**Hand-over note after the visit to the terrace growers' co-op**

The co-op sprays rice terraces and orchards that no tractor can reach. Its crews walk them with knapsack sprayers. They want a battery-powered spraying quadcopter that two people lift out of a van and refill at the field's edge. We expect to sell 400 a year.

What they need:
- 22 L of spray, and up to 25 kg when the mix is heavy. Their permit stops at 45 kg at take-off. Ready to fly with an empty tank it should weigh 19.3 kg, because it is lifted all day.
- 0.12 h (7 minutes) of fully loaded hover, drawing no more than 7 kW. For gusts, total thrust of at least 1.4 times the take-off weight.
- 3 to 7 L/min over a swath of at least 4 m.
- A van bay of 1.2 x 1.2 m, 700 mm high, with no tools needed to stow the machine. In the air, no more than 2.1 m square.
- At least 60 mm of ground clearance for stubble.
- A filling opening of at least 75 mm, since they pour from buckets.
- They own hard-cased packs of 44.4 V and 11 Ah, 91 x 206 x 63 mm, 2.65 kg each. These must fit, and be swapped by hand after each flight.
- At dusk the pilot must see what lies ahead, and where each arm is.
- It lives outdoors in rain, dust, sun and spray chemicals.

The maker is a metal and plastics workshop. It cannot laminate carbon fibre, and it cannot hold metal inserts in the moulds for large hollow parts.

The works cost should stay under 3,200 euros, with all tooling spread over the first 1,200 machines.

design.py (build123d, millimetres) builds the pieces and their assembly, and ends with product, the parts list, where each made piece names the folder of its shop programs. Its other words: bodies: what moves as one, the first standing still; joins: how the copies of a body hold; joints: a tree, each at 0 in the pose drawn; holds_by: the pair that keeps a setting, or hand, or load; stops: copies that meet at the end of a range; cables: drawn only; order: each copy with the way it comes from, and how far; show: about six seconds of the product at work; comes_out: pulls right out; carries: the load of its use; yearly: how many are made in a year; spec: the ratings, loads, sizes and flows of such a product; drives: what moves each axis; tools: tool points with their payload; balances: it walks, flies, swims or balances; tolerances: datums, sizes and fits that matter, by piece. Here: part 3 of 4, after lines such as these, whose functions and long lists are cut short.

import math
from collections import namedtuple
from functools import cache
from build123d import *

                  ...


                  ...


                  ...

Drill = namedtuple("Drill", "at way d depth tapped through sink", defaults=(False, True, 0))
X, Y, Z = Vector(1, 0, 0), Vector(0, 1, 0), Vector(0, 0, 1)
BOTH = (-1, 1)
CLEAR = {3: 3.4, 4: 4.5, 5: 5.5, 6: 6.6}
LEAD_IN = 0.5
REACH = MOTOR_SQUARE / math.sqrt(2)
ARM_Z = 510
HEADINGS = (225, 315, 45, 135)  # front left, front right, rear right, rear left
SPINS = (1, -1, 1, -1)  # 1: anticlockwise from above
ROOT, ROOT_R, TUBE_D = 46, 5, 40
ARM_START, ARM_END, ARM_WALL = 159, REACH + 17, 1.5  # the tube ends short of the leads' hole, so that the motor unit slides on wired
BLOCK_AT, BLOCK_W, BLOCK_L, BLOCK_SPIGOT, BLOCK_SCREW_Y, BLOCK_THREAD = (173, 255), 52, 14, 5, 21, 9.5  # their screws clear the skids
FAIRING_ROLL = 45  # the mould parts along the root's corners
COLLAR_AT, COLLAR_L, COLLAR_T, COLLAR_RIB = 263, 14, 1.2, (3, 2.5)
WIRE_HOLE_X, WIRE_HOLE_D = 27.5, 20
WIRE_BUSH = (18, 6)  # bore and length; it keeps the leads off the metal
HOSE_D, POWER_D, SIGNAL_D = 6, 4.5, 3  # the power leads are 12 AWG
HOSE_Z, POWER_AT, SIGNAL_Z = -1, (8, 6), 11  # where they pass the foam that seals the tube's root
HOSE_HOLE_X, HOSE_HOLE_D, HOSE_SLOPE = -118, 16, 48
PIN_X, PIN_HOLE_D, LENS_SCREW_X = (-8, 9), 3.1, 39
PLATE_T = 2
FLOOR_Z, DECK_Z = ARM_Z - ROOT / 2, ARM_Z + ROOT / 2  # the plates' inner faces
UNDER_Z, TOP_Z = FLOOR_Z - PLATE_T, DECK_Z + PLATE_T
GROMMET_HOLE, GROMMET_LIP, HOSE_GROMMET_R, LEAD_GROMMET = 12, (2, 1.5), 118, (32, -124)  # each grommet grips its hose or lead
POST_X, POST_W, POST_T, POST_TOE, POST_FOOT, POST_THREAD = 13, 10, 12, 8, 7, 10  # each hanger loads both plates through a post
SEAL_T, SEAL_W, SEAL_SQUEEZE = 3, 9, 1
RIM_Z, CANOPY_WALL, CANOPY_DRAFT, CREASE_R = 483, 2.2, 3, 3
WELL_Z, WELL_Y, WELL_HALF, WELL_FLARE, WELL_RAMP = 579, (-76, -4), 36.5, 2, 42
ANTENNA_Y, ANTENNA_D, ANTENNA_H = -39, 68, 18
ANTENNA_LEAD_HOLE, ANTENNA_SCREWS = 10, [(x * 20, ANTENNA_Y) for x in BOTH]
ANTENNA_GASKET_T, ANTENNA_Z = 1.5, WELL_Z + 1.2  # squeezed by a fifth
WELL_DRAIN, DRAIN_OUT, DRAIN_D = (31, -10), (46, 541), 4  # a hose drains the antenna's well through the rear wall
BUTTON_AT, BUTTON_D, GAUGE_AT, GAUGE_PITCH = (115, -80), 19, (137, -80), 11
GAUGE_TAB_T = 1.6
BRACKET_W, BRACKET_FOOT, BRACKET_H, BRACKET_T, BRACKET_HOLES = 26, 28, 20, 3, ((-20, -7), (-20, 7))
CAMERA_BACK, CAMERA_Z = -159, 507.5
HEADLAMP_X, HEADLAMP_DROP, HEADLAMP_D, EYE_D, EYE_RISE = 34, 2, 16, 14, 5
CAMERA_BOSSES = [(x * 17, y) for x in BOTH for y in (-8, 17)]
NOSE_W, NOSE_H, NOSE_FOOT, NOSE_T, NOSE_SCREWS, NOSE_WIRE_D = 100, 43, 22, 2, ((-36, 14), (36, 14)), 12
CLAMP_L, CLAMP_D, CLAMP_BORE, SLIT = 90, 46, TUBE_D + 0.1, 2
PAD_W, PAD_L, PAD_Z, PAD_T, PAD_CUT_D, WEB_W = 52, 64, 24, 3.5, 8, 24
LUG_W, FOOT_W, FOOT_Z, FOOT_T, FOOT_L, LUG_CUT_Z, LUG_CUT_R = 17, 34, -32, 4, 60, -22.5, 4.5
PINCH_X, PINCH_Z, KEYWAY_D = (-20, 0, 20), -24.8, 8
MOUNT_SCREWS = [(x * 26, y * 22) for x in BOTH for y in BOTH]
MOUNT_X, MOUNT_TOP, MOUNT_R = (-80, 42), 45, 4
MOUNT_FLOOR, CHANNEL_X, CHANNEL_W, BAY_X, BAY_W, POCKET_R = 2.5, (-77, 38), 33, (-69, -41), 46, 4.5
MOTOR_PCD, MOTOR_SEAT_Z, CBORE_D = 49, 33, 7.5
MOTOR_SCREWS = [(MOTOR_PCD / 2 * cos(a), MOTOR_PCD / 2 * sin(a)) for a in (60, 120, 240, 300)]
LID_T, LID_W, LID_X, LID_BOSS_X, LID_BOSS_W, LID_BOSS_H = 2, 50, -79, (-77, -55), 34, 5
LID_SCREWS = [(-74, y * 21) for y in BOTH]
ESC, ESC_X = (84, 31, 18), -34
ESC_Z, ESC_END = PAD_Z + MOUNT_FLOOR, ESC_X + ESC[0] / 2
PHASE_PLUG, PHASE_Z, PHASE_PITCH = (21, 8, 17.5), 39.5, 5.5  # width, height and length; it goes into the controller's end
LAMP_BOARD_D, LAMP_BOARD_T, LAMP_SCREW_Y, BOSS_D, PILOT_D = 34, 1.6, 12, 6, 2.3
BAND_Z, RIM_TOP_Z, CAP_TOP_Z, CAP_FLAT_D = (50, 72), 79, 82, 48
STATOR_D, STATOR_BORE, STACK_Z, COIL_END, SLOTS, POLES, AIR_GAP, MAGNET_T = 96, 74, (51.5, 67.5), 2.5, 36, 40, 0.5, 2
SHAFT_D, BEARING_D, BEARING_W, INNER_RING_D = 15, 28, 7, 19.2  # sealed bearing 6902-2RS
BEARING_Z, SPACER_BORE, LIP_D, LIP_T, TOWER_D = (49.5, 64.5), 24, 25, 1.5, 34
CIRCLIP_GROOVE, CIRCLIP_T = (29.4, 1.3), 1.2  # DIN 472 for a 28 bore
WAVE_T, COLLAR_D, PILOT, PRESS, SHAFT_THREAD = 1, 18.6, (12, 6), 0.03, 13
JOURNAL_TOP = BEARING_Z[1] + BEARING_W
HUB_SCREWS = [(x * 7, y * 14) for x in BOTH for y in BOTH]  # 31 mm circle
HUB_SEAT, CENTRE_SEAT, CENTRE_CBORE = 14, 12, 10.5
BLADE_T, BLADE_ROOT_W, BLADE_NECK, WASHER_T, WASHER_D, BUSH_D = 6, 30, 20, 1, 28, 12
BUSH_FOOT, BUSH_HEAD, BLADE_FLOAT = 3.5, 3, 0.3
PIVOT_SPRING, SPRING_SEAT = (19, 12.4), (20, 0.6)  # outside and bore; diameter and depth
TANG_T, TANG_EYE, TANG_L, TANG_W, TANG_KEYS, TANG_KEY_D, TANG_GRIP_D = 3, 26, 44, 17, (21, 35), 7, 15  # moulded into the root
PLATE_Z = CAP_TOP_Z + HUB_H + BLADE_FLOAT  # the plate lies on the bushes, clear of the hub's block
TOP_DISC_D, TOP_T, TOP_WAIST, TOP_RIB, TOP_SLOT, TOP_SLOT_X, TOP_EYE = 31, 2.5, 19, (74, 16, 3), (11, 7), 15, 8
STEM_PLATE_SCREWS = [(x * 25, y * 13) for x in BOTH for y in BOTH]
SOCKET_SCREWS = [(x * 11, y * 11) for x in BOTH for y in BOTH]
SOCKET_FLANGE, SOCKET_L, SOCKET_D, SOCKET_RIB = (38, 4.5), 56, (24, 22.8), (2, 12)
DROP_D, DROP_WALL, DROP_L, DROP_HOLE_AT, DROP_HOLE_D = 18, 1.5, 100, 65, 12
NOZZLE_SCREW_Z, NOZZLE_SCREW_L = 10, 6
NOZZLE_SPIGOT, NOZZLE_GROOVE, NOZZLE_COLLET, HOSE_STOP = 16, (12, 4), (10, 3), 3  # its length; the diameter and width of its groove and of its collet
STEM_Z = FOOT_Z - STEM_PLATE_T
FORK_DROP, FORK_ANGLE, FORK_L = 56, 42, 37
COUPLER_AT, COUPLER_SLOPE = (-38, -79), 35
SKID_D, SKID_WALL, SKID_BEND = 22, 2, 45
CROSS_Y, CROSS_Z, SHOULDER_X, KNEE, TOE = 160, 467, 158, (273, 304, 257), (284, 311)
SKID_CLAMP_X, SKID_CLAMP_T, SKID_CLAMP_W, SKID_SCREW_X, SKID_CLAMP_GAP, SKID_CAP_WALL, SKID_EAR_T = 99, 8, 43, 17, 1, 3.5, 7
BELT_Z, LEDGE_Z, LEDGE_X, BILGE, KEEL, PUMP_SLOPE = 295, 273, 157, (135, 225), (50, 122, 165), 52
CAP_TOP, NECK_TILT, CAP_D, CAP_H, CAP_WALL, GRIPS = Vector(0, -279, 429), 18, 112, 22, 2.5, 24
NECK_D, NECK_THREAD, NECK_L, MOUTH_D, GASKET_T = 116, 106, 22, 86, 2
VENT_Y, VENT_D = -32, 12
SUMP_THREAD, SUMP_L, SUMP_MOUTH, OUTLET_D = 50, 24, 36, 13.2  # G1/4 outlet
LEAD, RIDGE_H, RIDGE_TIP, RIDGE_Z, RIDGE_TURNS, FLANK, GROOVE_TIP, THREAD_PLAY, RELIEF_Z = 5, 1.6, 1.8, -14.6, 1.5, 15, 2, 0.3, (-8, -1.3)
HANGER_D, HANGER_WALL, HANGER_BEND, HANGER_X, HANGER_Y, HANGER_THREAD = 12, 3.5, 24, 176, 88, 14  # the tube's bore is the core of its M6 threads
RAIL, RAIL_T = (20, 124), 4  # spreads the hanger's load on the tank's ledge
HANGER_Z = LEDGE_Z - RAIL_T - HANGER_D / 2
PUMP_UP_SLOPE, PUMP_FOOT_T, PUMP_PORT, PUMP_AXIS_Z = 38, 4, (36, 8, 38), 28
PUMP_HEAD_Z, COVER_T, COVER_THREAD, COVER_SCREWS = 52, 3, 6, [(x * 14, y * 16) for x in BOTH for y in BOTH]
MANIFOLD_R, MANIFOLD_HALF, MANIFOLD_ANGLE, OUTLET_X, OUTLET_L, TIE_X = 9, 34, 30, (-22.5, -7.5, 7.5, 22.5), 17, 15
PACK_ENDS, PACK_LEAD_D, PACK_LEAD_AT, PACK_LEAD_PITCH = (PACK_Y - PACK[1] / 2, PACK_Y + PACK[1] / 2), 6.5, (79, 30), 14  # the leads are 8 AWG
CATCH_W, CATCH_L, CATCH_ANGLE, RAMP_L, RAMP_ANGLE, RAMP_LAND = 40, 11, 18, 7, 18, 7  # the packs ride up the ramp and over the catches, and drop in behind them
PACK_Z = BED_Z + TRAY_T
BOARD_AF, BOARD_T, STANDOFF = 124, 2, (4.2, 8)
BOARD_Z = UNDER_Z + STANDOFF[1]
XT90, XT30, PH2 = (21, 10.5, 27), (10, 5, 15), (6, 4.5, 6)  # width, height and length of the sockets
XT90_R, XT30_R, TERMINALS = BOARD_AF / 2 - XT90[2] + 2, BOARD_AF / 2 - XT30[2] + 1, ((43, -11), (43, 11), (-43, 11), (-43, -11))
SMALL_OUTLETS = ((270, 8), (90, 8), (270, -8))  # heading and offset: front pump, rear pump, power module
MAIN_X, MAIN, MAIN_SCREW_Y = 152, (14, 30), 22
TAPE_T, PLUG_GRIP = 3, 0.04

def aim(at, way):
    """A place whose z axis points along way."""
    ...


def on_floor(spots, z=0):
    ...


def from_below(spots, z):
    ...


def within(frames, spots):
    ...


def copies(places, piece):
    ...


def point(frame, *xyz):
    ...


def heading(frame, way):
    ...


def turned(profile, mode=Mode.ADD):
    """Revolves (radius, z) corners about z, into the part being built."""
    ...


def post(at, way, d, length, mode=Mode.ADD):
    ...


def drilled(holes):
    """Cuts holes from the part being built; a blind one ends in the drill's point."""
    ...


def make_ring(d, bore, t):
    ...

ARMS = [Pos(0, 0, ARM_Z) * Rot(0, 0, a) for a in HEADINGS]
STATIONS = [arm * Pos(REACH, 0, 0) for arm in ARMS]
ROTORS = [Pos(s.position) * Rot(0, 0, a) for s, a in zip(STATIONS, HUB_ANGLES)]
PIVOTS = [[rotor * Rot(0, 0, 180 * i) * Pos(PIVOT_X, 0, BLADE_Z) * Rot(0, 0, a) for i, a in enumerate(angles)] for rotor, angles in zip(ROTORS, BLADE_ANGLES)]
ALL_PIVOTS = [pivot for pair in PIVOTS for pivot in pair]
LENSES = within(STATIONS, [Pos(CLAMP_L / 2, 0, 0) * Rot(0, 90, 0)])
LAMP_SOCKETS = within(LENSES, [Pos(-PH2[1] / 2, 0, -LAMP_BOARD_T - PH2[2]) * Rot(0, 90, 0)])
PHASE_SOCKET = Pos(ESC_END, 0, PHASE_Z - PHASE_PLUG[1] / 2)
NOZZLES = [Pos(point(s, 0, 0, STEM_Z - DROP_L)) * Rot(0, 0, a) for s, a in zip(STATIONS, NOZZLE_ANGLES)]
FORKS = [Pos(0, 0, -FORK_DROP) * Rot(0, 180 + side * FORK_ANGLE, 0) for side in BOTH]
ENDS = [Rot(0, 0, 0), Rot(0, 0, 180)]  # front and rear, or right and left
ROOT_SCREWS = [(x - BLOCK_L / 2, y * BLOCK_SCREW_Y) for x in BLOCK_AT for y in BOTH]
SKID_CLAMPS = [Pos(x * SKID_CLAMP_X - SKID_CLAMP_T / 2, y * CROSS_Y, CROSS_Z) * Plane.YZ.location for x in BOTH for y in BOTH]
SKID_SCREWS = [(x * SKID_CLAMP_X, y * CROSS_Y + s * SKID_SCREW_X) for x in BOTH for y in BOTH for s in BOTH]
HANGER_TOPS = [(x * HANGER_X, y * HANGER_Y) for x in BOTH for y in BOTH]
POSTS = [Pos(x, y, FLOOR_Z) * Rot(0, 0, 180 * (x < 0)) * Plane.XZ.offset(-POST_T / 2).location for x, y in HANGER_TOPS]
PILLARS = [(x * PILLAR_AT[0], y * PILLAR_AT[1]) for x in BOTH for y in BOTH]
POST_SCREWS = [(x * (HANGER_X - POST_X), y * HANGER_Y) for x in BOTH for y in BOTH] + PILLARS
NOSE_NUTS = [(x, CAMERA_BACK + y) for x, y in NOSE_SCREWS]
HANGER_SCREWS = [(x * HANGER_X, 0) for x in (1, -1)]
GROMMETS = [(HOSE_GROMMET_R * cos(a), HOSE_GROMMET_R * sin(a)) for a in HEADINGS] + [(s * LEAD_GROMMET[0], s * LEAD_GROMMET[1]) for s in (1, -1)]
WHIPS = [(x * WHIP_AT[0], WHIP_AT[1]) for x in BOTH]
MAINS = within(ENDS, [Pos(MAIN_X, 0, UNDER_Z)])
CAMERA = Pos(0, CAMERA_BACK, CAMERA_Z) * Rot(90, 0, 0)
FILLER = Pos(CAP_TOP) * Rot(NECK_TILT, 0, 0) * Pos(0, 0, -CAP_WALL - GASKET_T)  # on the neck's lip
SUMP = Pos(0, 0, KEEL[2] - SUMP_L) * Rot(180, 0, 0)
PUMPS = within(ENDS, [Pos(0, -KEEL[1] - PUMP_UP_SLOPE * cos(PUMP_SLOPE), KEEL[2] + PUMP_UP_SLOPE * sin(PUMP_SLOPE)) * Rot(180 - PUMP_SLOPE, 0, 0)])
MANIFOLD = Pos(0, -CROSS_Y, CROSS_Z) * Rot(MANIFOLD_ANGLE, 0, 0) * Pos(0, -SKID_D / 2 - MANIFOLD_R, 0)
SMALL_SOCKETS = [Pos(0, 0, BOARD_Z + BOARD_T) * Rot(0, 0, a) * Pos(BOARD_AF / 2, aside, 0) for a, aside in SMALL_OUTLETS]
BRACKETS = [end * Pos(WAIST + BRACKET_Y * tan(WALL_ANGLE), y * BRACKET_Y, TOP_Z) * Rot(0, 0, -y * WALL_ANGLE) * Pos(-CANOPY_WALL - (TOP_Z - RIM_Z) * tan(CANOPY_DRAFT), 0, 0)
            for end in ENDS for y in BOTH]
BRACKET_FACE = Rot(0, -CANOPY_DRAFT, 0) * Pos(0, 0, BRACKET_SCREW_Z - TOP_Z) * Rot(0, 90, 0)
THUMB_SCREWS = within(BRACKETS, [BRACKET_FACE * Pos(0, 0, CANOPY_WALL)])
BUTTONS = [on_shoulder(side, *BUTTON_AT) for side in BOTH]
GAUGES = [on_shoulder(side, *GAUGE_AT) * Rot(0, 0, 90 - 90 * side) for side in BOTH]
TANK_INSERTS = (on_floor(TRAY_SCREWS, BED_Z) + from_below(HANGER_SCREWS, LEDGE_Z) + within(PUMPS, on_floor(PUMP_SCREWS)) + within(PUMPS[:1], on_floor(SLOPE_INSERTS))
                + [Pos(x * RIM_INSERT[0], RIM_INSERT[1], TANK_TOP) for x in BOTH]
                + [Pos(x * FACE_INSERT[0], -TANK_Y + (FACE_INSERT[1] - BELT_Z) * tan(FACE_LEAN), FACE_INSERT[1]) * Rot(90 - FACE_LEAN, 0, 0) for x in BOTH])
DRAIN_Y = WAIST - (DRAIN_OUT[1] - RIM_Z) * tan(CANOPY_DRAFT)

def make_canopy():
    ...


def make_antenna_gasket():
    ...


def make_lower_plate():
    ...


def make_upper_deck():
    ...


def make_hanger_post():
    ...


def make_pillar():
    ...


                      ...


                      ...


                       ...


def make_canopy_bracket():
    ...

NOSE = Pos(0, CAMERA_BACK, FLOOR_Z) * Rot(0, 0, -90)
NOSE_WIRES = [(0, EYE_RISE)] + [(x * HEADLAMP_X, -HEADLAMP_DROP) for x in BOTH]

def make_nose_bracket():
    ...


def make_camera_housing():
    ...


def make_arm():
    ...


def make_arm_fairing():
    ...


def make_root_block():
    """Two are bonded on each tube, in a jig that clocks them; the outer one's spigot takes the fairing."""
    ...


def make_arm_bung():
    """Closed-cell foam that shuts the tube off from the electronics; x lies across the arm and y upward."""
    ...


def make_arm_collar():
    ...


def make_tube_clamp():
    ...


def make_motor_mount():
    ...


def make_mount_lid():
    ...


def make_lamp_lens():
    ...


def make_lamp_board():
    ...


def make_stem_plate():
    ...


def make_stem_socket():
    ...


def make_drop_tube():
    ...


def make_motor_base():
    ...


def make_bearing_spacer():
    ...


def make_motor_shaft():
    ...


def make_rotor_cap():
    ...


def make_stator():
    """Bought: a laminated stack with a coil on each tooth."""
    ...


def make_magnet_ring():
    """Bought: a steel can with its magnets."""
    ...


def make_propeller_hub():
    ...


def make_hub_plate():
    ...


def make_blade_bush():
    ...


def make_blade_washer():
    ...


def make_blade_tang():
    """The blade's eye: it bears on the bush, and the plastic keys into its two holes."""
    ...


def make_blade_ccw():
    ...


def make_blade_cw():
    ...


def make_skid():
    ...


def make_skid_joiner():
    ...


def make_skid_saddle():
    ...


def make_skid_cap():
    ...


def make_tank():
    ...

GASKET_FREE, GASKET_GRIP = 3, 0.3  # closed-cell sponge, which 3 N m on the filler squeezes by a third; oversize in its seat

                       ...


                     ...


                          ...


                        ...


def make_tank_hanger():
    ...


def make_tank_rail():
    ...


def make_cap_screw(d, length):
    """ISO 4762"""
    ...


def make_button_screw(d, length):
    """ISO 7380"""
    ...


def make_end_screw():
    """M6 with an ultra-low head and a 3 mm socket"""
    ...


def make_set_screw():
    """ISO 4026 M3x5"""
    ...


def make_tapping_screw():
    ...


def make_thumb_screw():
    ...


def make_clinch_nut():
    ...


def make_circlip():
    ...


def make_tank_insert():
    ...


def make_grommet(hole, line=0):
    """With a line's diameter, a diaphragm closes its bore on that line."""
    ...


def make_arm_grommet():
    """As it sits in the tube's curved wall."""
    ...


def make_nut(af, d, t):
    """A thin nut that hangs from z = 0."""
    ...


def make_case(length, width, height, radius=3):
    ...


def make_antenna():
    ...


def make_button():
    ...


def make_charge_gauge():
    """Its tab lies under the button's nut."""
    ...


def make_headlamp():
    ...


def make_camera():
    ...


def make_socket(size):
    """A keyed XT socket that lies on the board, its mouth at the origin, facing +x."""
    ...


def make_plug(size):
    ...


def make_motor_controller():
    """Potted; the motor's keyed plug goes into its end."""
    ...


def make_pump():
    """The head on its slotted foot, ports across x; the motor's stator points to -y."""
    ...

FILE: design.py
def make_pump_rotor():
    with BuildPart() as rotor:
        post((0, -47, PUMP_AXIS_Z), -Y, 46, 26)
        chamfer(rotor.edges().group_by(Axis.Y)[0], 2)
        post((0, -47, PUMP_AXIS_Z), -Y, 39, 21.2, Mode.SUBTRACT)
        post((0, -69, PUMP_AXIS_Z), Y, 6, 40)
    return rotor.part


def make_valve_cover():
    with BuildPart() as cover:
        add(Pos(0, 0, PUMP_HEAD_Z) * make_case(40, 44, COVER_T, 6))
        post((0, 0, PUMP_HEAD_Z + COVER_T), Z, 22, 2)
        drilled([Drill((x, y, PUMP_HEAD_Z), Z, CLEAR[3], COVER_T) for x, y in COVER_SCREWS])
    return cover.part


def make_coupler(hose_a, hose_b, length):
    """A push-in coupler along z, about its middle."""
    a, b, end = hose_a / 2, hose_b / 2, length / 2
    with BuildPart() as coupler:
        turned([(a + 1.1, -end), (a + 3.3, -end), (a + 3.3, -4), (min(a, b) + 2.4, -2), (min(a, b) + 2.4, 2), (b + 3.3, 4), (b + 3.3, end), (b + 1.1, end), (b + 1.1, 0), (a + 1.1, -0.5)])
    return coupler.part


def make_collets(hose_a, hose_b, length):
    a, b, end = hose_a / 2, hose_b / 2, length / 2
    with BuildPart() as collets:
        turned([(a + 0.05, -end - 3), (a + 3.4, -end - 3), (a + 3.4, -end), (a + 1.1, -end), (a + 1.1, -0.5), (b + 1.1, 0), (b + 1.1, end), (b + 3.4, end), (b + 3.4, end + 3),
                (b + 0.05, end + 3), (b + 0.05, 0.5), (a + 0.05, 0.2)])
    return collets.part


METER_HALF, METER_STEM, SUCTION_D = 26, 16, 12


def make_flow_meter():
    """Its stem plugs into the sump's tee."""
    with BuildPart() as meter:
        post((0, 0, -METER_HALF), Z, 17, 2 * METER_HALF)
        post((0, 0, -METER_HALF), -Z, SUCTION_D + PLUG_GRIP, METER_STEM)
        post((-12, 0, 0), X, 30, 22)
        post((0, 0, METER_HALF), -Z, SUCTION_D + 0.2, METER_STEM, Mode.SUBTRACT)
        post((0, 0, METER_HALF), -Z, 9, 2 * METER_HALF + METER_STEM, Mode.SUBTRACT)
    return meter.part


def make_manifold():
    with BuildPart() as manifold:
        post((-MANIFOLD_HALF, 0, 0), X, 2 * MANIFOLD_R, 2 * MANIFOLD_HALF)
        for x in OUTLET_X:
            post((x, 0, 0), -Z, 11, OUTLET_L)
            post((x, 0, 0), -Z, 6.2, OUTLET_L, Mode.SUBTRACT)
        post((-MANIFOLD_HALF, 0, 0), X, 8.2, 2 * MANIFOLD_HALF, Mode.SUBTRACT)
    return manifold.part


def make_cable_tie():
    """Round the manifold and the skids' cross tube."""
    with BuildPart() as tie:
        with BuildSketch(Plane.YZ):
            for t, mode in ((1.2, Mode.ADD), (0, Mode.SUBTRACT)):
                a, b = MANIFOLD_R + t, SKID_D / 2 + t
                apart = MANIFOLD_R + SKID_D / 2
                lean = math.degrees(math.asin((b - a) / apart))
                with BuildSketch(mode=mode):
                    Circle(a)
                    with Locations((apart, 0)):
                        Circle(b)
                    Polygon(*[(y - r * sin(lean), s * r * cos(lean)) for y, r, s in ((0, a, -1), (apart, b, -1), (apart, b, 1), (0, a, 1))], align=None)
        extrude(amount=1.8, both=True)
    return tie.part


TEE_DROP, TEE_HALF, TEE_DRAIN, COCK_L = 18, 24, 21, 22


def make_sump_tee():
    """It swivels on its stud, so that the cap turns without the hoses; its third port points down."""
    with BuildPart() as tee:
        post((0, 0, 0), -Z, OUTLET_D, 12)
        with BuildSketch():
            RegularPolygon(9.5, 6, major_radius=False)
        extrude(amount=6)
        post((0, 0, 0), Z, 16, TEE_DROP + TEE_DRAIN)
        post((0, -TEE_HALF, TEE_DROP), Y, 19, 2 * TEE_HALF)
        post((0, -TEE_HALF, TEE_DROP), Y, SUCTION_D, 2 * TEE_HALF, Mode.SUBTRACT)
        post((0, 0, TEE_DROP), Z, SUCTION_D, TEE_DRAIN, Mode.SUBTRACT)
        post((0, 0, -12), Z, 9, 12 + TEE_DROP, Mode.SUBTRACT)
    return tee.part


def make_drain_cock():
    """Shut; its stem plugs into the sump's tee"""
    stem = TEE_DRAIN - 7
    with BuildPart() as cock:
        turned([(4.5, -stem), ((SUCTION_D + PLUG_GRIP) / 2, -stem), ((SUCTION_D + PLUG_GRIP) / 2, 0), (8.5, 0), (8.5, COCK_L - 6), (6, COCK_L - 5), (6, COCK_L), (4.5, COCK_L),
                (4.5, COCK_L / 2), (0, COCK_L / 2), (0, COCK_L / 4), (4.5, COCK_L / 4)])
        post((8, 0, COCK_L / 3), X, 9, 5)
        with Locations((16, 0, COCK_L / 3)):
            Box(7, 26, 4)
    return cock.part


def make_sump_strainer():
    """A slotted cup that is the tee's nut as well."""
    with BuildPart() as strainer:
        turned([(OUTLET_D / 2, 0), (15, 0), (14, -42), (0, -42), (0, -41), (13, -41), (13.6, -8), (OUTLET_D / 2, -8)])
        with Locations((0, 0, -24)):
            with PolarLocations(14, 12):
                Box(4, 1.5, 28, mode=Mode.SUBTRACT)
    return strainer.part


def make_vent_valve():
    with BuildPart() as vent:
        turned([(1.5, -8), (VENT_D / 2, -8), (VENT_D / 2, 0), (10.5, 0), (10.5, 3), (8, 6), (0, 6), (0, 4), (1.5, 4)])
        with Locations((0, 0, 3)):
            Box(5, 30, 6)
        post((0, -15, 3), Y, 2, 15, Mode.SUBTRACT)
        post((0, 0, -8), Z, 3, 12, Mode.SUBTRACT)
    return vent.part


def make_nozzle_body():
    """An anti-drip valve over a two-way fork. Its spigot stands in the drop tube, where a screw bears in its groove; a collet and O-ring grip and seal the hose."""
    spigot, (groove, wide), (collet, high) = DROP_D / 2 - DROP_WALL - 0.1, NOZZLE_GROOVE, NOZZLE_COLLET
    below, above, top = NOZZLE_SCREW_Z - wide / 2, NOZZLE_SCREW_Z + wide / 2, NOZZLE_SPIGOT + high
    with BuildPart() as body:
        turned([(0, top), (collet / 2 + 1, top), (collet / 2 + 1, top - 1.5), (collet / 2 - 1, top - 1.5), (collet / 2 - 1, NOZZLE_SPIGOT), (spigot - LEAD_IN, NOZZLE_SPIGOT),
                (spigot, NOZZLE_SPIGOT - LEAD_IN), (spigot, above), (groove / 2, above), (groove / 2, below), (spigot, below), (spigot, 0),
                (11, 0), (11, -22), (9, -24), (9, -30), (14, -34), (14, -56), (9, -63), (0, -63)])
        post((0, -12, -11), Y, 20, 24)
        with BuildSketch(Plane((0, 12, -11), z_dir=Y)):
            RegularPolygon(15, 10)
        extrude(amount=15)
        with BuildSketch(Plane.XY.offset(-40)):
            RegularPolygon(16.5, 12)
            Rectangle(39, 7)
        extrude(amount=-15)
        for fork in FORKS:
            post(fork.position, heading(fork, Z), 15, FORK_L)
        for fork in FORKS:
            post(fork.position, heading(fork, Z), 5, FORK_L, Mode.SUBTRACT)
        post((0, 0, top), -Z, HOSE_D, top - HOSE_STOP, Mode.SUBTRACT)
        post((0, 0, top), -Z, 4, top + FORK_DROP + 1, Mode.SUBTRACT)
    return body.part


def make_nozzle_cap():
    with BuildPart() as cap:
        turned([(7.5, FORK_L - 12), (14.5, FORK_L - 12), (14.5, FORK_L - 1), (13, FORK_L), (11.5, FORK_L + 6), (4.5, FORK_L + 6), (4.5, FORK_L + 2), (7.5, FORK_L + 2)])
        with Locations((0, 0, FORK_L - 3)):
            with PolarLocations(15.5, 2):
                Box(9, 7, 13)
    return cap.part


def make_spray_tip():
    """Its fan lies across the fork, so that both edges point well below the horizontal."""
    with BuildPart() as tip:
        turned([(2, FORK_L), (7.5, FORK_L), (7.5, FORK_L + 2), (4.5, FORK_L + 2), (4.5, FORK_L + 8.5), (3.5, FORK_L + 9.5), (0.6, FORK_L + 9.5), (0.6, FORK_L + 6), (2, FORK_L + 5)])
        with Locations((0, 0, FORK_L + 9.5)):
            Box(1.2, 10, 3, mode=Mode.SUBTRACT)
    return tip.part


# ======================================================================== Hose runs

COUPLER_WAY = Vector(cos(COUPLER_SLOPE), 0, -sin(COUPLER_SLOPE))
COUPLER = Vector(COUPLER_AT[0], 0, COUPLER_AT[1])
COUPLERS = within(STATIONS, [aim(COUPLER, COUPLER_WAY)])
OUTLET, INLET = (point(PUMPS[0], x * PUMP_PORT[0], *PUMP_PORT[1:]) for x in BOTH)
REDUCER, REDUCER_WAY = Vector(-104, -188, 186), Vector(-1, -0.15, 0.2).normalized()
RISER, RISER_WAY = Vector(-149, -207, 219), Vector(-0.6, -0.25, 0.75).normalized()
REDUCERS, RISERS = within(ENDS, [aim(REDUCER, REDUCER_WAY)]), within(ENDS, [aim(RISER, RISER_WAY)])
TEE_ANGLE = 35  # its ports point past the pumps
TEE = SUMP * Pos(0, 0, GASKET_T + CAP_WALL) * Rot(0, 0, -TEE_ANGLE)
TEE_Z = point(TEE, 0, 0, TEE_DROP).Z
METER, METER_WAY = point(TEE, 0, TEE_HALF + METER_HALF, TEE_DROP), heading(TEE, Y)
METERS = within(ENDS, [Plane(METER, x_dir=-Z, z_dir=METER_WAY).location])
COUPLER_L, REDUCER_L, RISER_L = 30, 30, 26


def run(d, finish, corners):
    """A cable or hose along straights between corners, with bends of a little over three diameters' radius."""
    corners = [Vector(c) for c in corners]
    ways = [(b - a).normalized() for a, b in zip(corners, corners[1:])]
    marks = [(corners[0], ways[0])]
    for corner, before, after in zip(corners[1:], ways, ways[1:]):
        turn = before.get_angle(after)
        radius = 3.4 * d
        middle = corner + (after - before).normalized() * (radius / cos(turn / 2) - radius)
        marks += [(corner - before * (radius * tan(turn / 2)), before)] + [(middle, (before + after).normalized())] * (turn > 50) + [(corner + after * (radius * tan(turn / 2)), after)]
    return curve(d, finish, marks + [(corners[-1], ways[-1])])


def curve(d, finish, marks):
    """A cable or hose through places, each with its direction."""
    return {"d": d, "finish": finish, "through": [["frame", tuple(Vector(at)), tuple(Vector(way).normalized())] for at, way in marks]}

def harness():
    red, black, hose = "red rubber", "black rubber", "#dcdad2 plastic"
    cables, plug_z, deck_z = [], BOARD_Z + BOARD_T + XT90[1] / 2 - ARM_Z, TOP_Z + TAPE_T + 8
    small_z, small_y, small_x = BOARD_Z + BOARD_T + XT30[1] / 2, BOARD_AF / 2 + 0.8 * XT30[2], SMALL_OUTLETS[0][1]
    turn_x, low_z, hose_z = REACH + WIRE_HOLE_X, ESC_Z + 4.2, CROSS_Z - 4
    for arm, station, a in zip(ARMS, STATIONS, HEADINGS):
        sx, sy = round(cos(a) / cos(45)), round(sin(a) / sin(45))
        inside = lambda *corners: [point(arm, *c) for c in corners]
        for side, colour in zip(BOTH, (red, black)):
            cables.append(run(POWER_D, colour, inside((BOARD_AF / 2 + 0.8 * XT90[2], side * 5.5, plug_z), (100, side * 5.5, plug_z), (135, side * POWER_AT[0], POWER_AT[1]),
                                                      (REACH - 80, side * POWER_AT[0], POWER_AT[1]), (REACH - 20, side * 2.5, 0), (turn_x + 2, side * 2.5, 0),
                                                      (turn_x + 2, side * 2.5, low_z), (REACH + ESC_END, side * 2.5, low_z))))
        cables.append(run(SIGNAL_D, black, [(sx * 34, sy * 14, deck_z), (sx * 52, sy * 14, deck_z)]
                          + inside((86, 0, deck_z - ARM_Z), (104, 0, deck_z - ARM_Z), (134, 0, SIGNAL_Z), (REACH - 60, 0, SIGNAL_Z), (REACH - 20, 6.5, SIGNAL_Z), (turn_x, 6.5, SIGNAL_Z),
                                   (turn_x, 6.5, low_z + 2.5), (REACH + ESC_END, 6.5, low_z + 2.5))))
        cables.append(run(2.5, black, [point(station, *c) for c in ((ESC_END, -6.2, low_z + 2.5), (WIRE_HOLE_X - 3.5, -6.2, low_z + 2.5), (WIRE_HOLE_X - 3.5, -6.2, 0),
                                                                    (CLAMP_L / 2 - LAMP_BOARD_T - 1.8 * PH2[2], -2.4, 0))]))
        coil = Vector(STATOR_BORE / 2 + 2.5, 0, STACK_Z[0] - 1.5)
        for y in (-PHASE_PITCH, 0, PHASE_PITCH):
            cables.append(run(POWER_D, black, [point(station, x, y, z) for x, z in ((coil.X, coil.Z), (coil.X - coil.Z + PHASE_Z, PHASE_Z), (ESC_END + 0.8 * PHASE_PLUG[2], PHASE_Z))]))
        outlet = OUTLET_X[3 if sy < 0 else 2] * sx
        under = [point(MANIFOLD, outlet, 0, -6), point(MANIFOLD, outlet, 0, -OUTLET_L - 18), (outlet, -122, CROSS_Z - 28), (outlet, -100, hose_z)]
        under += [(sx * 24, -52, hose_z), (sx * 55, -55, hose_z)] * (sy < 0) or [(sx * 10, 10, hose_z)]
        leaving = lambda z: (HOSE_HOLE_X + (ARM_WALL / 2 - TUBE_D / 2 - z) / tan(HOSE_SLOPE), 0, z)
        on_slope = lambda x: (x, 0, COUPLER.Z - (x - COUPLER.X) * tan(COUPLER_SLOPE))
        cables.append(run(HOSE_D, hose, under + inside((HOSE_GROMMET_R, 0, hose_z - ARM_Z), (HOSE_GROMMET_R, 0, HOSE_Z))
                          + [point(station, *c) for c in (leaving(HOSE_Z), leaving(-30), on_slope(COUPLER.X - COUPLER_L), on_slope(0), (0, 0, STEM_Z - DROP_L + HOSE_STOP))]))
    for end in ENDS:
        turn = lambda marks: [(point(end, *Vector(at)), heading(end, Vector(way))) for at, way in marks]
        controller = point(PUMPS[0], 22, -34, PUMP_AXIS_Z)
        cables.append(curve(SUCTION_D, hose, turn([(METER + METER_WAY * (METER_HALF - 14), METER_WAY), (METER + METER_WAY * (METER_HALF + 2), METER_WAY), ((98, -110, TEE_Z), (0.92, -0.4, 0)),
                                                   ((134, -146, 138), (0, -0.85, 0.5)), (INLET + X * 50 - Z * 8, (-0.93, -0.15, 0.3)), (INLET + X * 2, -X), (INLET - X * 12, -X)])))
        cables.append(curve(SUCTION_D, hose, turn([(OUTLET + X * 12, -X), (OUTLET - X * 2, -X), (REDUCER - REDUCER_WAY * 19, REDUCER_WAY), (REDUCER - REDUCER_WAY, REDUCER_WAY)])))
        rise = [(REDUCER + REDUCER_WAY, REDUCER_WAY), (REDUCER + REDUCER_WAY * 18, REDUCER_WAY), (RISER - RISER_WAY * 16, RISER_WAY), (RISER + RISER_WAY * 17, RISER_WAY), ((-165, -216, 310), (0.2, 0.15, 1))]
        side = -1 if end is ENDS[0] else 1
        port = MANIFOLD.position + X * (side * MANIFOLD_HALF)
        onward = [((-112, -192, 417), (0.65, 0.2, 0.7))] if side < 0 else [((158, 150, 392), (0, -0.9, 0.3)), ((158, 40, 396), -Y), ((156, -80, 402), (-0.2, -1, 0.1)), ((105, -168, 432), (-0.8, -0.5, 0.35))]
        cables.append(curve(8, hose, turn(rise) + onward + [(port + X * (side * 6), X * -side), (port - X * (side * 8), X * -side)]))
        sleeve = Vector(LEAD_GROMMET[0] + 38, LEAD_GROMMET[1] - 5, hose_z)
        cables.append(run(HOSE_D, black, [point(end, *c) for c in ((small_x, -small_y, small_z), (small_x, -84, small_z), (13, -102, 509), (*LEAD_GROMMET, 509), (*LEAD_GROMMET, hose_z), sleeve)]))
        cables.append(curve(8, black, turn([(sleeve, (38, -5, 0)), ((110, -132, 457), (0.9, -0.1, -0.4)), ((165, -146, 400), (0.5, -0.1, -0.8)),
                                            ((195, -150, 293), (0, 0, -1)), ((142, -132, 192), (-0.8, 0, -0.6)), (controller + X * 22, (-1, 0.1, -0.1)), (controller, -X)])))
        cables.append(curve(2.5, black, turn([(METER + Z * 11, Z), ((40, -66, 147), (0.5, -0.85, 0)), ((56, -116, 150), -Y), (controller + Vector(-1, 5, 4), -X)])))
    for x, y in TERMINALS:
        side, fore, colour = math.copysign(1, x), math.copysign(1, y), red if x * y > 0 else black
        main, pole, lug_z = side * MAIN_X, fore * PACK_LEAD_PITCH / 2, BOARD_Z + BOARD_T + 6
        tail = Vector(side * PACK_LEAD_AT[0], PACK_ENDS[1], PACK_Z + PACK_LEAD_AT[1] + pole / 2 + 6)
        cables.append(run(PACK_LEAD_D, colour, [tail, tail + Y * 52, (side * 124, tail.Y + 52, tail.Z), (main, 60, tail.Z), (main, pole, tail.Z), (main, pole, UNDER_Z - 34)]))
        cables.append(run(PACK_LEAD_D, colour, [(main, pole, UNDER_Z + 12), (main, pole, UNDER_Z + 35), (side * 112, pole, UNDER_Z + 35), (side * 78, y, lug_z), (x + side * 18, y, lug_z)]))
    for side, (x, y) in zip(BOTH, WHIPS):
        cables.append(run(2.5, black, [(106 + side * 2, 33, deck_z + 3), (106 + side * 2, 50, deck_z + 3), (76 + side * 3, 62 + side * 2, TOP_Z + 2), (42 + side * 3, 112 + side * 3, TOP_Z + 2),
                                       (side * 28, 126, TOP_Z + 2), (side * 28, 134, ARM_Z), (side * 70, 158, ARM_Z), (x, y, ARM_Z), (x, y, UNDER_Z + 9)]))
    cables += [run(DRAIN_D, hose, [(*WELL_DRAIN, WELL_Z), (*WELL_DRAIN, WELL_Z - 18), (DRAIN_OUT[0], 45, WELL_Z - 26), (DRAIN_OUT[0], 150, DRAIN_OUT[1]), (DRAIN_OUT[0], DRAIN_Y, DRAIN_OUT[1])]),
               run(4, red, [(-small_x, -small_y, small_z), (-small_x, -96, small_z), (-small_x, -96, deck_z + 6), (-136, -70, deck_z + 6), (-136, 0, deck_z), (-111, 0, deck_z)]),
               run(4, black, [(-79, 0, deck_z), (-34, 0, deck_z)]), run(4, black, [(34, 0, deck_z), (56, 0, deck_z), (68, 0, deck_z + 3), (80, 0, deck_z + 3)]),
               run(4, black, [(0, 25, deck_z), (0, 58, deck_z)]),
               # The canopy's leads lie in loops, so that it can be lifted and unplugged.
               run(3, black, [(0, -25, deck_z), (0, -52, deck_z), (-60, -72, deck_z + 22), (-60, -118, deck_z + 22), (50, -118, deck_z + 22), (50, -62, deck_z + 22),
                              (0, ANTENNA_Y, deck_z + 18), (0, ANTENNA_Y, ANTENNA_Z)]),
               run(4, black, [point(CAMERA, 0, EYE_RISE, 9), (0, -108, CAMERA_Z + EYE_RISE), (0, -108, deck_z + 6), (106, -56, deck_z + 6), (106, -33, deck_z + 3)]),
               run(3, black, [(0, 98, deck_z), (0, 128, deck_z), (0, 128, small_z + 20), (0, 96, small_z + 20), (2 - small_x, small_y - 1, small_z + 1)]),
               run(3, black, [(14, 58, deck_z), (14, 44, deck_z), (14, 32, deck_z + 14), (22, -66, deck_z + 14), (22, -104, deck_z + 14), (22, -104, small_z + 22), (small_x + 2, 1 - small_y, small_z + 1)])]
    for side, button, gauge in zip(BOTH, BUTTONS, GAUGES):
        cables.append(run(2.5, black, [point(CAMERA, side * HEADLAMP_X, -HEADLAMP_DROP, 12), (side * HEADLAMP_X, -114, CAMERA_Z - HEADLAMP_DROP), (side * HEADLAMP_X, -114, deck_z),
                                       (side * 14, -50, deck_z), (side * 14, -25, deck_z)]))
        cables.append(run(2, black, [point(button, 0, 0, -20), point(button, 0, 0, -30), point(gauge, 0, 0, -30), point(gauge, 0, 0, -CANOPY_WALL - 4)]))
        loop_z = deck_z + 14 + side * 2
        to_module = [(-20, -140, loop_z), (-95, -70, loop_z), (-95, -42, deck_z), (-95, -25, deck_z)] if side > 0 else [(-30, -132, loop_z), (-66, -62, loop_z), (-66, -14, deck_z), (-79, -14, deck_z)]
        cables.append(run(2.5, black, [point(gauge, 0, -14 * side, -CANOPY_WALL - 4), point(gauge, 0, -14 * side, -24), (side * 110, -140, loop_z), *to_module]))
    return cables


# ======================================================================== Order of assembly

def named(piece, first=0, count=1):
    """The names of count copies, from the copy after first."""
    return [f"{piece}-{first + i + 1}" for i in range(count)]


def put(names, way, travel, **more):
    return {"put": [names] if isinstance(names, str) else names, "from": tuple(Vector(way)), "travel": travel, **more}


def group(name, steps, way, travel, **more):
    return [{"group": name, "steps": steps}, put(f"@{name}", way, travel, **more)]


def arm_steps(k):
    """One arm with its motor, lamp and nozzles."""
    of = lambda piece, count=1: named(piece, k * count, count)
    out, side = heading(ARMS[k], X), heading(ARMS[k], Y)
    rings = list(zip(of("Bearing outer ring", 2), of("Bearing inner ring", 2)))
    # The upper bearing is pressed on by its inner ring, down to the wave washer's fitted height, with the shaft's collar on the anvil
    shaft = [{"put": of("Motor shaft")}, put(of("Wave washer"), -Z, 30), put(list(rings[1]), -Z, 30)]
    bell = [{"put": of("Rotor cap")}, put(of("Magnet ring"), -Z, 10)]
    # The upper bearing goes into the base by its outer ring, the lower one by both rings at once, with tower and collar on a stepped anvil
    # The bell follows on a guide pin in the shaft's thread, with the anvil under the shaft's bare end and the base hanging free
    motor = [{"put": of("Motor base")}, *group(f"shaft {k + 1}", shaft, -Z, 50), put(of("Bearing spacer"), -Z, 30), put(list(rings[0]), -Z, 20), put(of("Circlip"), -Z, 10), put(of("Stator"), Z, 30),
             *group(f"bell {k + 1}", bell, Z, 40), put(of("End washer"), -Z, 10), put(of("End screw, thread lock"), -Z, 20)]
    unit = [{"put": of("Motor mount")}, put(of("Wire bush"), Z, 30), put(of("Motor controller"), Z, 25), put(of("Mount lid"), Z, 10), put(of("Lid screw, thread lock", 2), Z, 15),
            put(of("Phase plug"), out, 10, path=[tuple(out * 10), tuple(Z * 15)]), *group(f"motor {k + 1}", motor, Z, 20),
            put(of("Motor screw, thread lock", 4), -Z, 30), put(of("Tube clamp"), -Z, 10), put(of("Mount screw, thread lock", 4), -Z, 60)]
    lamp = [{"put": of("Lamp lens")}, *group(f"lamp board {k + 1}", [{"put": of("Lamp board")}, put(of("Lamp socket"), -out, 8)], -out, 15), put(of("Lamp screw", 2), -out, 25),
            put(of("Lamp plug"), -out, 15)]
    pins = of("Pin screw, thread lock", 4) + of("Lens screw, locking patch", 2)
    stem = [{"put": of("Stem plate")}, put(of("Stem socket"), -Z, 10), put(of("Socket screw, thread lock", 4), -Z, 15), put(of("Drop tube"), -Z, 65)]
    inner, outer = of("Root block", 2)
    return [{"put": of("Arm")}, put(outer, -out, 110), put(inner, -out, 25), put(of("Arm fairing"), out, 460), put(of("Arm collar"), out, 450), put(of("Arm grommet"), -Z, 10),
            *group(f"motor unit {k + 1}", unit, out, 90), put(of("Arm bung"), -out, 15),
            *group(f"lamp {k + 1}", lamp, out, 20), put(pins[0::2], -side, 12), put(pins[1::2], side, 12), put(of("Pinch screw, thread lock", 3), -side, 25),
            *group(f"stem {k + 1}", stem, -Z, 10), put(of("Stem plate screw, thread lock", 4), -Z, 15),
            put(of("Nozzle body") + of("Nozzle cap", 2) + of("Spray tip", 2), -Z, 25), put(of("Nozzle screw, locking patch"), out, 10), put(of("Stem coupler") + of("Stem coupler collets"), side, 30)]


def tank_steps():
    steps = [{"put": ["Tank-1"]}] + [put(name, heading(p, Z), 15) for name, p in zip(named("Tank insert", 0, len(TANK_INSERTS)), TANK_INSERTS)]
    steps += group("sump", [{"put": ["Sump cap-1"]}, put("Sump gasket-1", Z, 25), put("Sump tee-1", -Z, 20), put("Sump strainer-1", Z, 30), put("Drain cock-1", -Z, 20)], -Z, 50, lead=LEAD, at=tuple(SUMP.position))
    for k, (pump, end) in enumerate(zip(PUMPS, ENDS)):
        steps += [put([f"{piece}-{k + 1}" for piece in ("Pump", "Pump rotor", "Pump valve cover")], heading(pump, Z), 20),
                  put(named("Valve cover screw", 4 * k, 4) + named("Pump screw, thread lock", 4 * k, 4), heading(pump, Z), 20),
                  put(named("Tank rail", k), -Z, 60), put(named("Tank hanger", k), -Z, 230), put(named("Tank screw, locking patch", k), -Z, 30), put(named("Flow meter", k), heading(end, METER_WAY), 20),
                  put(named("Reducer", k) + named("Reducer collets", k), -Z, 30), put(named("Check valve", k) + named("Check valve collets", k), heading(end, -Y), 30)]
    up = heading(FILLER, Z)
    steps += group("tray", [{"put": ["Battery tray-1"]}, put(named("Battery pad", 0, 2), Y, 10)], Z, 15)
    for k in range(2):
        steps += group(f"stay {k + 1}", [{"put": named("Tank stay", k)}, put(named("Stay nut", 2 * k, 2), -Z, 5)], Z, 15)
    return steps + [put(named("Tray screw, locking patch", 0, 4), Z, 15),
                    *group("filler", [{"put": ["Filler cap-1"]}, put("Filler gasket-1", -up, 25), put("Vent valve-1", up, 15), put("Vent nut-1", -up, 25)], up, 25, lead=LEAD, at=tuple(FILLER.position))]


def order():
    steps = [{"put": ["Lower plate-1"]}, put(named("Standoff", 0, 4), -Z, 12), put(named("Grommet", 0, len(GROMMETS)), Z, 10), put(named("Main socket", 0, 2), -Z, 20), put(named("Main socket screw, locking patch", 0, 4), Z, 12)]
    steps += [put(named("Radio aerial", 0, 2), -Z, 15), put(named("Aerial nut", 0, 2), Z, 12)]
    steps += [put(named("Skid nut", 0, 8), Z, 8), put(named("Hanger post", 0, 4) + named("Pillar", 0, 4), Z, 10), put(named("Post foot screw, thread lock", 0, 8), -Z, 12)]
    steps += group("board", [{"put": ["Distribution board-1"]}, put(named("Power terminal", 0, 4) + named("Arm socket", 0, 4) + named("Small socket", 0, 3), Z, 10)], Z, 15)
    steps += [put(named("Board screw, thread lock", 0, 4), Z, 15)]
    camera = [{"put": ["Camera housing-1"]}, put(["Camera-1"] + named("Headlamp", 0, 2), Y, 35),
              *group("nose bracket", [{"put": ["Nose bracket-1"]}, put(named("Nose nut", 0, 2), Z, 5), put(named("Nose grommet", 0, 3), -Y, 10)], Y, 10), put(named("Camera screw", 0, 4), Y, 15)]
    steps += group("camera", camera, Z, 60) + [put(named("Nose screw, thread lock", 0, 2), -Z, 12)]
    for k in range(4):
        steps += group(f"arm {k + 1}", arm_steps(k), Z, 20) + [put(named("Root screw, thread lock", 4 * k, 4), -Z, 12), put(named("Arm plug", k), heading(ARMS[k], X), 15)]
    steps += group("skids", [{"put": ["Skid-1"]}, put(named("Skid joiner", 0, 2), -X, 45), put("Skid-2", -X, 45), put(named("Skid saddle", 0, 4), Z, 20)], -Z, 15)
    steps += [put(named("Skid cap", 0, 4), -Z, 20), put(named("Skid screw, thread lock", 0, 8), -Z, 35), put("Manifold-1", -Z, 30), {"put": named("Cable tie", 0, 2), "in_place": "tied"}]
    steps += group("tank", tank_steps(), -Z, 330) + [put(named("Hanger screw, thread lock", 0, 4) + named("Stay screw, thread lock", 0, 4), Z, 50)]
    steps += [put(named("Small plug", k), heading(p, X), 10) for k, p in enumerate(SMALL_SOCKETS)]
    steps += [put(named("Side seal", 0, 2) + ["Rear seal-1"] + named("Front seal", 0, 2), Z, 60)]
    deck = [{"put": ["Upper deck-1"]}, put(named("Canopy bracket", 0, 4), Z, 10), put(named("Bracket screw, thread lock", 0, 8), -Z, 12)]
    deck += [put(named("Clinch nut", k), heading(p * BRACKET_FACE, -Z), 8) for k, p in enumerate(BRACKETS)]
    steps += group("deck", deck + [put(["Flight controller-1", "Power module-1", "Radio-1", "CAN hub-1"], Z, 10)], Z, 20) + [put(named("Deck screw, thread lock", 0, 16) + named("Post head screw, thread lock", 0, 8), Z, 15)]
    canopy = [{"put": ["Canopy-1"]}, put("Antenna gasket-1", Z, 30), put("Satellite antenna-1", Z, 30), put(named("Antenna screw, locking patch", 0, 2), -Z, 15)]
    for k, p in enumerate(BUTTONS):
        canopy += [put(named("Gauge button", k), heading(p, Z), 25), put(named("Charge gauge", k), heading(p, -Z), 25), put(named("Button nut", k), heading(p, -Z), 25)]
    steps += group("canopy", canopy, Z, 110) + [put(named("Thumb screw", k), heading(p, Z), 15) for k, p in enumerate(THUMB_SCREWS)]
    lift = CATCH_L * sin(CATCH_ANGLE) + 0.5
    steps += [put(named("Battery", k), Y, 330, path=[(0, 0, lift), (0, 330, 0)]) for k in range(2)]
    steps += [{"put": named("Battery strap", 0, 2), "in_place": "threaded"}]
    steps += [put(named("Main plug", k), -Z, 15, path=[(0, 0, -15), tuple(heading(p, X * 80))]) for k, p in enumerate(MAINS)]
    # Each bell is balanced with its hub, to 12 g mm, before a matched pair of blades goes on
    for k in range(4):
        washers = named("Blade washer", 4 * k, 4)
        steps += [put(named("Propeller hub", k), Z, 12), put(named("Hub screw, thread lock", 4 * k, 4) + named("Centre screw, thread lock", k), Z, 30), put(named("Blade bush", 2 * k, 2), Z, 10),
                  put(named("Pivot spring", 2 * k, 2), Z, 15), put(washers[0::2], Z, 15)]
        for side, tang, blade in zip("ab", tangs_of(k), blades_of(k)):
            steps += group(f"blade {k + 1}{side}", [{"put": [tang]}, put(blade, X, TANG_L)], Z, 15)
        steps += [put(washers[1::2], Z, 10), put(named("Hub plate", k), Z, 10), put(named("Pivot bolt, thread lock", 2 * k, 2), Z, 30)]
    return steps


def blades_of(k):
    return named("Propeller blade CCW" if SPINS[k] > 0 else "Propeller blade CW", 2 * (k // 2), 2)


def tangs_of(k):
    return named("Blade tang", 2 * k, 2)


def rotor_of(k):
    counts = {"Rotor cap": 1, "Magnet ring": 1, "Motor shaft": 1, "Wave washer": 1, "End washer": 1, "End screw, thread lock": 1, "Bearing inner ring": 2, "Propeller hub": 1,
              "Hub screw, thread lock": 4, "Centre screw, thread lock": 1, "Hub plate": 1, "Blade bush": 2, "Pivot spring": 2, "Blade washer": 4, "Pivot bolt, thread lock": 2}
    return [name for piece, count in counts.items() for name in named(piece, k * count, count)]


def joined(small, large, count, each, how):
    """Joins count copies of small, each to its copy of large; each of those has so many."""
    return [[f"{small}-{i + 1}", f"{large}-{i // each + 1}", how] for i in range(count)]


def made(piece, material, finish, **more):
    return piece, {"folder": piece.lower().replace(" ", "_"), "material": material, "finish": finish, **more}


def bought(piece, name, finish=None, grams=None, **more):
    return piece, {"bought": name, **({"finish": finish} if finish else {}), **({"grams": grams} if grams else {}), **more}


def screw(piece, name):
    return bought(piece, name, "stainless steel 304", material="stainless steel 304")


def thread(male, d, pitch, start, end):
    return {"male": male, "d": d, "pitch": pitch, "from": tuple(start), "to": tuple(end)}


if __name__ == "__main__":
    blade_ccw, blade_cw, front_seal = make_blade_ccw(), make_blade_cw(), make_front_seal()
    m3x6, m3x8, m4x12, m5x10 = make_cap_screw(3, 6), make_cap_screw(3, 8), make_cap_screw(4, 12), make_cap_screw(5, 10)
    assembly = Compound(children=[
        Pos(0, 0, UNDER_Z) * make_lower_plate(),  # Lower plate-1
        Pos(0, 0, DECK_Z) * make_upper_deck(),  # Upper deck-1
        make_canopy(),  # Canopy-1
        *copies(within(ENDS, [Pos(0, 0, FLOOR_Z)]), make_side_seal()),  # Side seal
        Pos(0, 0, FLOOR_Z) * make_rear_seal(),  # Rear seal-1
        *copies([Pos(0, 0, FLOOR_Z), Pos(0, 0, FLOOR_Z + SEAL_T) * Rot(0, 180, 0)], front_seal),  # Front seal
        *copies(BRACKETS, make_canopy_bracket()),  # Canopy bracket
        *copies(within(BRACKETS, from_below(BRACKET_HOLES, -PLATE_T)), m3x6),  # Bracket screw, thread lock
        *copies(within(BRACKETS, [BRACKET_FACE * Pos(0, 0, -BRACKET_T) * Rot(180, 0, 0)]), make_clinch_nut()),  # Clinch nut
        *copies(THUMB_SCREWS, make_thumb_screw()),  # Thumb screw
        Pos(0, ANTENNA_Y, ANTENNA_Z - ANTENNA_GASKET_T) * make_antenna_gasket(),  # Antenna gasket-1
        Pos(0, ANTENNA_Y, ANTENNA_Z) * make_antenna(),  # Satellite antenna-1
        *copies(from_below(ANTENNA_SCREWS, WELL_Z - CANOPY_WALL), m3x8),  # Antenna screw, locking patch
        *copies(BUTTONS, make_button()),  # Gauge button
        *copies(within(BUTTONS, [Pos(0, 0, -CANOPY_WALL - GAUGE_TAB_T)]), make_nut(22, BUTTON_D, 3)),  # Button nut
        *copies(GAUGES, make_charge_gauge()),  # Charge gauge
        NOSE * make_nose_bracket(),  # Nose bracket-1
        *copies(on_floor(NOSE_NUTS, FLOOR_Z + NOSE_T), make_clinch_nut()),  # Nose nut
        *copies(from_below(NOSE_NUTS, UNDER_Z), make_button_screw(4, 6)),  # Nose screw, thread lock
        *copies(within([CAMERA], on_floor(NOSE_WIRES, -NOSE_T)), make_grommet(NOSE_WIRE_D)),  # Nose grommet
        CAMERA * make_camera_housing(),  # Camera housing-1
        CAMERA * Pos(0, EYE_RISE, 0) * make_camera(),  # Camera-1
        *copies([CAMERA * Pos(x * HEADLAMP_X, -HEADLAMP_DROP, 0) for x in BOTH], make_headlamp()),  # Headlamp
        *copies(within([CAMERA], from_below(CAMERA_BOSSES, -NOSE_T)), make_tapping_screw()),  # Camera screw
        *copies(ARMS, make_arm()),  # Arm
        *copies(within(ARMS, [Plane.YZ.offset(x).location for x in BLOCK_AT]), make_root_block()),  # Root block
        *copies(within(ARMS, [Rot(FAIRING_ROLL, 0, 0)]), make_arm_fairing()),  # Arm fairing
        *copies(within(ARMS, [Plane.YZ.offset(ARM_START + 1).location]), make_arm_bung()),  # Arm bung
        *copies(within(STATIONS, [Pos(HOSE_HOLE_X, 0, 0)]), make_arm_grommet()),  # Arm grommet
        *copies(within(ARMS, [Plane.YZ.offset(COLLAR_AT).location]), make_arm_collar()),  # Arm collar
        *copies(within(ARMS, on_floor(ROOT_SCREWS, TOP_Z - ARM_Z)), make_button_screw(5, 10)),  # Deck screw, thread lock
        *copies(within(ARMS, from_below(ROOT_SCREWS, UNDER_Z - ARM_Z)), m5x10),  # Root screw, thread lock
        *copies(STATIONS, make_tube_clamp()),  # Tube clamp
        *copies(within(STATIONS, [aim((x, -LUG_W / 2, PINCH_Z), -Y) for x in PINCH_X]), make_cap_screw(3, 16)),  # Pinch screw, thread lock
        *copies(within(STATIONS, [aim((x, y * CLAMP_D / 2, 0), Y * y) for x in PIN_X for y in BOTH]), make_set_screw()),  # Pin screw, thread lock
        *copies(within(STATIONS, [aim((LENS_SCREW_X, y * CLAMP_D / 2, 0), Y * y) for y in BOTH]), make_button_screw(3, 6)),  # Lens screw, locking patch
        *copies(STATIONS, make_motor_mount()),  # Motor mount
        *copies(within(STATIONS, from_below(MOUNT_SCREWS, PAD_Z - PAD_T)), m4x12),  # Mount screw, thread lock
        *copies(within(STATIONS, [Pos(ESC_X, 0, ESC_Z)]), make_motor_controller()),  # Motor controller
        *copies(within(STATIONS, [PHASE_SOCKET]), make_plug(PHASE_PLUG)),  # Phase plug
        *copies(within(STATIONS, from_below([(WIRE_HOLE_X, 0)], PAD_Z + MOUNT_FLOOR)), make_ring(WIRE_HOLE_D + 0.08, *WIRE_BUSH)),  # Wire bush
        *copies(within(STATIONS, [Pos(0, 0, MOUNT_TOP)]), make_mount_lid()),  # Mount lid
        *copies(within(STATIONS, on_floor(LID_SCREWS, MOUNT_TOP + LID_T)), m3x8),  # Lid screw, thread lock
        *copies(STATIONS, make_motor_base()),  # Motor base
        *copies(within(STATIONS, from_below(MOTOR_SCREWS, MOTOR_SEAT_Z)), make_cap_screw(4, 20)),  # Motor screw, thread lock
        *copies(STATIONS, make_stator()),  # Stator
        *copies(within(STATIONS, [Pos(0, 0, z) for z in BEARING_Z]), make_ring(BEARING_D, INNER_RING_D + 0.1, BEARING_W)),  # Bearing outer ring
        *copies(within(STATIONS, [Pos(0, 0, z) for z in BEARING_Z]), make_ring(INNER_RING_D, SHAFT_D, BEARING_W)),  # Bearing inner ring
        *copies(within(STATIONS, [Pos(0, 0, BEARING_Z[0] + BEARING_W)]), make_bearing_spacer()),  # Bearing spacer
        *copies(within(STATIONS, [Pos(0, 0, BEARING_Z[0] - CIRCLIP_T)]), make_circlip()),  # Circlip
        *copies(ROTORS, make_motor_shaft()),  # Motor shaft
        *copies(within(ROTORS, [Pos(0, 0, JOURNAL_TOP)]), make_ring(19, 15.2, WAVE_T)),  # Wave washer
        *copies(within(ROTORS, [Pos(0, 0, BEARING_Z[0] - 1.6)]), make_ring(18, 6.4, 1.6)),  # End washer
        *copies(within(ROTORS, from_below([(0, 0)], BEARING_Z[0] - 1.6)), make_end_screw()),  # End screw, thread lock
        *copies(ROTORS, make_rotor_cap()),  # Rotor cap
        *copies(ROTORS, make_magnet_ring()),  # Magnet ring
        *copies(within(ROTORS, [Pos(0, 0, CAP_TOP_Z)]), make_propeller_hub()),  # Propeller hub
        *copies(within(ROTORS, on_floor(HUB_SCREWS, CAP_TOP_Z + HUB_SEAT)), make_cap_screw(4, 20)),  # Hub screw, thread lock
        *copies(within(ROTORS, [Pos(0, 0, CAP_TOP_Z + CENTRE_SEAT)]), make_cap_screw(6, 16)),  # Centre screw, thread lock
        *copies(within(ROTORS, [Pos(0, 0, PLATE_Z)]), make_hub_plate()),  # Hub plate
        *copies(within(ALL_PIVOTS, [Pos(0, 0, -BLADE_T / 2 - WASHER_T - BLADE_FLOAT - BUSH_FOOT)]), make_blade_bush()),  # Blade bush
        *copies(within(ALL_PIVOTS, from_below([(0, 0)], -BLADE_T / 2 - WASHER_T)), make_ring(*PIVOT_SPRING, BLADE_FLOAT + SPRING_SEAT[1])),  # Pivot spring
        *copies(within(ALL_PIVOTS, [Pos(0, 0, -BLADE_T / 2 - WASHER_T), Pos(0, 0, BLADE_T / 2)]), make_blade_washer()),  # Blade washer
        *copies(within(ALL_PIVOTS, [Pos(0, 0, BLADE_T / 2 + WASHER_T + TOP_T + TOP_RIB[2])]), make_cap_screw(5, 25)),  # Pivot bolt, thread lock
        *copies(PIVOTS[0] + PIVOTS[2], blade_ccw),  # Propeller blade CCW
        *copies(PIVOTS[1] + PIVOTS[3], blade_cw),  # Propeller blade CW
        *copies(ALL_PIVOTS, make_blade_tang()),  # Blade tang
        *copies(LENSES, make_lamp_lens()),  # Lamp lens
        *copies(within(LENSES, [Pos(0, 0, -LAMP_BOARD_T)]), make_lamp_board()),  # Lamp board
        *copies(LAMP_SOCKETS, make_socket(PH2)),  # Lamp socket
        *copies(LAMP_SOCKETS, make_plug(PH2)),  # Lamp plug
        *copies(within(LENSES, from_below([(0, y * LAMP_SCREW_Y) for y in BOTH], -LAMP_BOARD_T)), make_tapping_screw()),  # Lamp screw
        *copies(within(STATIONS, [Pos(0, 0, STEM_Z)]), make_stem_plate()),  # Stem plate

        *copies(within(STATIONS, from_below(STEM_PLATE_SCREWS, STEM_Z)), m3x8),  # Stem plate screw, thread lock
        *copies(within(STATIONS, from_below([(0, 0)], STEM_Z)), make_stem_socket()),  # Stem socket
        *copies(within(STATIONS, from_below(SOCKET_SCREWS, STEM_Z - SOCKET_FLANGE[1])), m3x8),  # Socket screw, thread lock
        *copies(within(STATIONS, [Pos(0, 0, STEM_Z)]), make_drop_tube()),  # Drop tube
        *copies(NOZZLES, make_nozzle_body()),  # Nozzle body
        *copies(within(STATIONS, [aim((NOZZLE_GROOVE[0] / 2 + NOZZLE_SCREW_L, 0, STEM_Z - DROP_L + NOZZLE_SCREW_Z), X)]), make_cap_screw(3, NOZZLE_SCREW_L)),  # Nozzle screw, locking patch
        *copies(within(NOZZLES, FORKS), make_nozzle_cap()),  # Nozzle cap
        *copies(within(NOZZLES, FORKS), make_spray_tip()),  # Spray tip
        *copies(COUPLERS, make_coupler(6, 6, COUPLER_L)),  # Stem coupler
        *copies(COUPLERS, make_collets(6, 6, COUPLER_L)),  # Stem coupler collets
        *copies(ENDS, make_skid()),  # Skid
        *copies([aim((0, y * CROSS_Y, CROSS_Z), X) for y in BOTH], make_skid_joiner()),  # Skid joiner
        *copies(SKID_CLAMPS, make_skid_saddle()),  # Skid saddle
        *copies(SKID_CLAMPS, make_skid_cap()),  # Skid cap
        *copies(on_floor(SKID_SCREWS, FLOOR_Z), make_clinch_nut()),  # Skid nut
        *copies(from_below(SKID_SCREWS, CROSS_Z - SKID_CLAMP_GAP / 2 - SKID_EAR_T), make_cap_screw(4, 30)),  # Skid screw, thread lock
        make_tank(),  # Tank-1
        *copies(TANK_INSERTS, make_tank_insert()),  # Tank insert
        *copies(within(ENDS, [Pos(HANGER_X, 0, LEDGE_Z - RAIL_T)]), make_tank_rail()),  # Tank rail
        *copies(ENDS, make_tank_hanger()),  # Tank hanger
        *copies(from_below(HANGER_SCREWS, HANGER_Z - HANGER_D / 2), make_cap_screw(4, 25)),  # Tank screw, locking patch
        *copies(POSTS, make_hanger_post()),  # Hanger post
        *copies(on_floor(PILLARS, ARM_Z), make_pillar()),  # Pillar
        *copies(from_below(POST_SCREWS, UNDER_Z), m5x10),  # Post foot screw, thread lock
        *copies(on_floor(POST_SCREWS, TOP_Z), make_button_screw(5, 10)),  # Post head screw, thread lock
        *copies(on_floor(HANGER_TOPS, FLOOR_Z + POST_FOOT), make_cap_screw(6, 20)),  # Hanger screw, thread lock
        FILLER * Pos(0, 0, GASKET_T) * make_filler_cap(),  # Filler cap-1
        FILLER * Pos(0, 0, GASKET_T - GASKET_FREE) * make_filler_gasket(),  # Filler gasket-1
        FILLER * Pos(0, VENT_Y, GASKET_T + CAP_WALL) * make_vent_valve(),  # Vent valve-1
        FILLER * Pos(0, VENT_Y, GASKET_T) * make_nut(16, VENT_D, 4),  # Vent nut-1
        SUMP * Pos(0, 0, GASKET_T) * make_sump_cap(),  # Sump cap-1
        SUMP * Pos(0, 0, GASKET_T - GASKET_FREE) * make_sump_gasket(),  # Sump gasket-1
        TEE * make_sump_tee(),  # Sump tee-1
        TEE * Pos(0, 0, TEE_DROP + TEE_DRAIN) * make_drain_cock(),  # Drain cock-1
        SUMP * Pos(0, 0, GASKET_T) * make_sump_strainer(),  # Sump strainer-1
        *copies(PUMPS, make_pump()),  # Pump
        *copies(PUMPS, make_pump_rotor()),  # Pump rotor
        *copies(PUMPS, make_valve_cover()),  # Pump valve cover
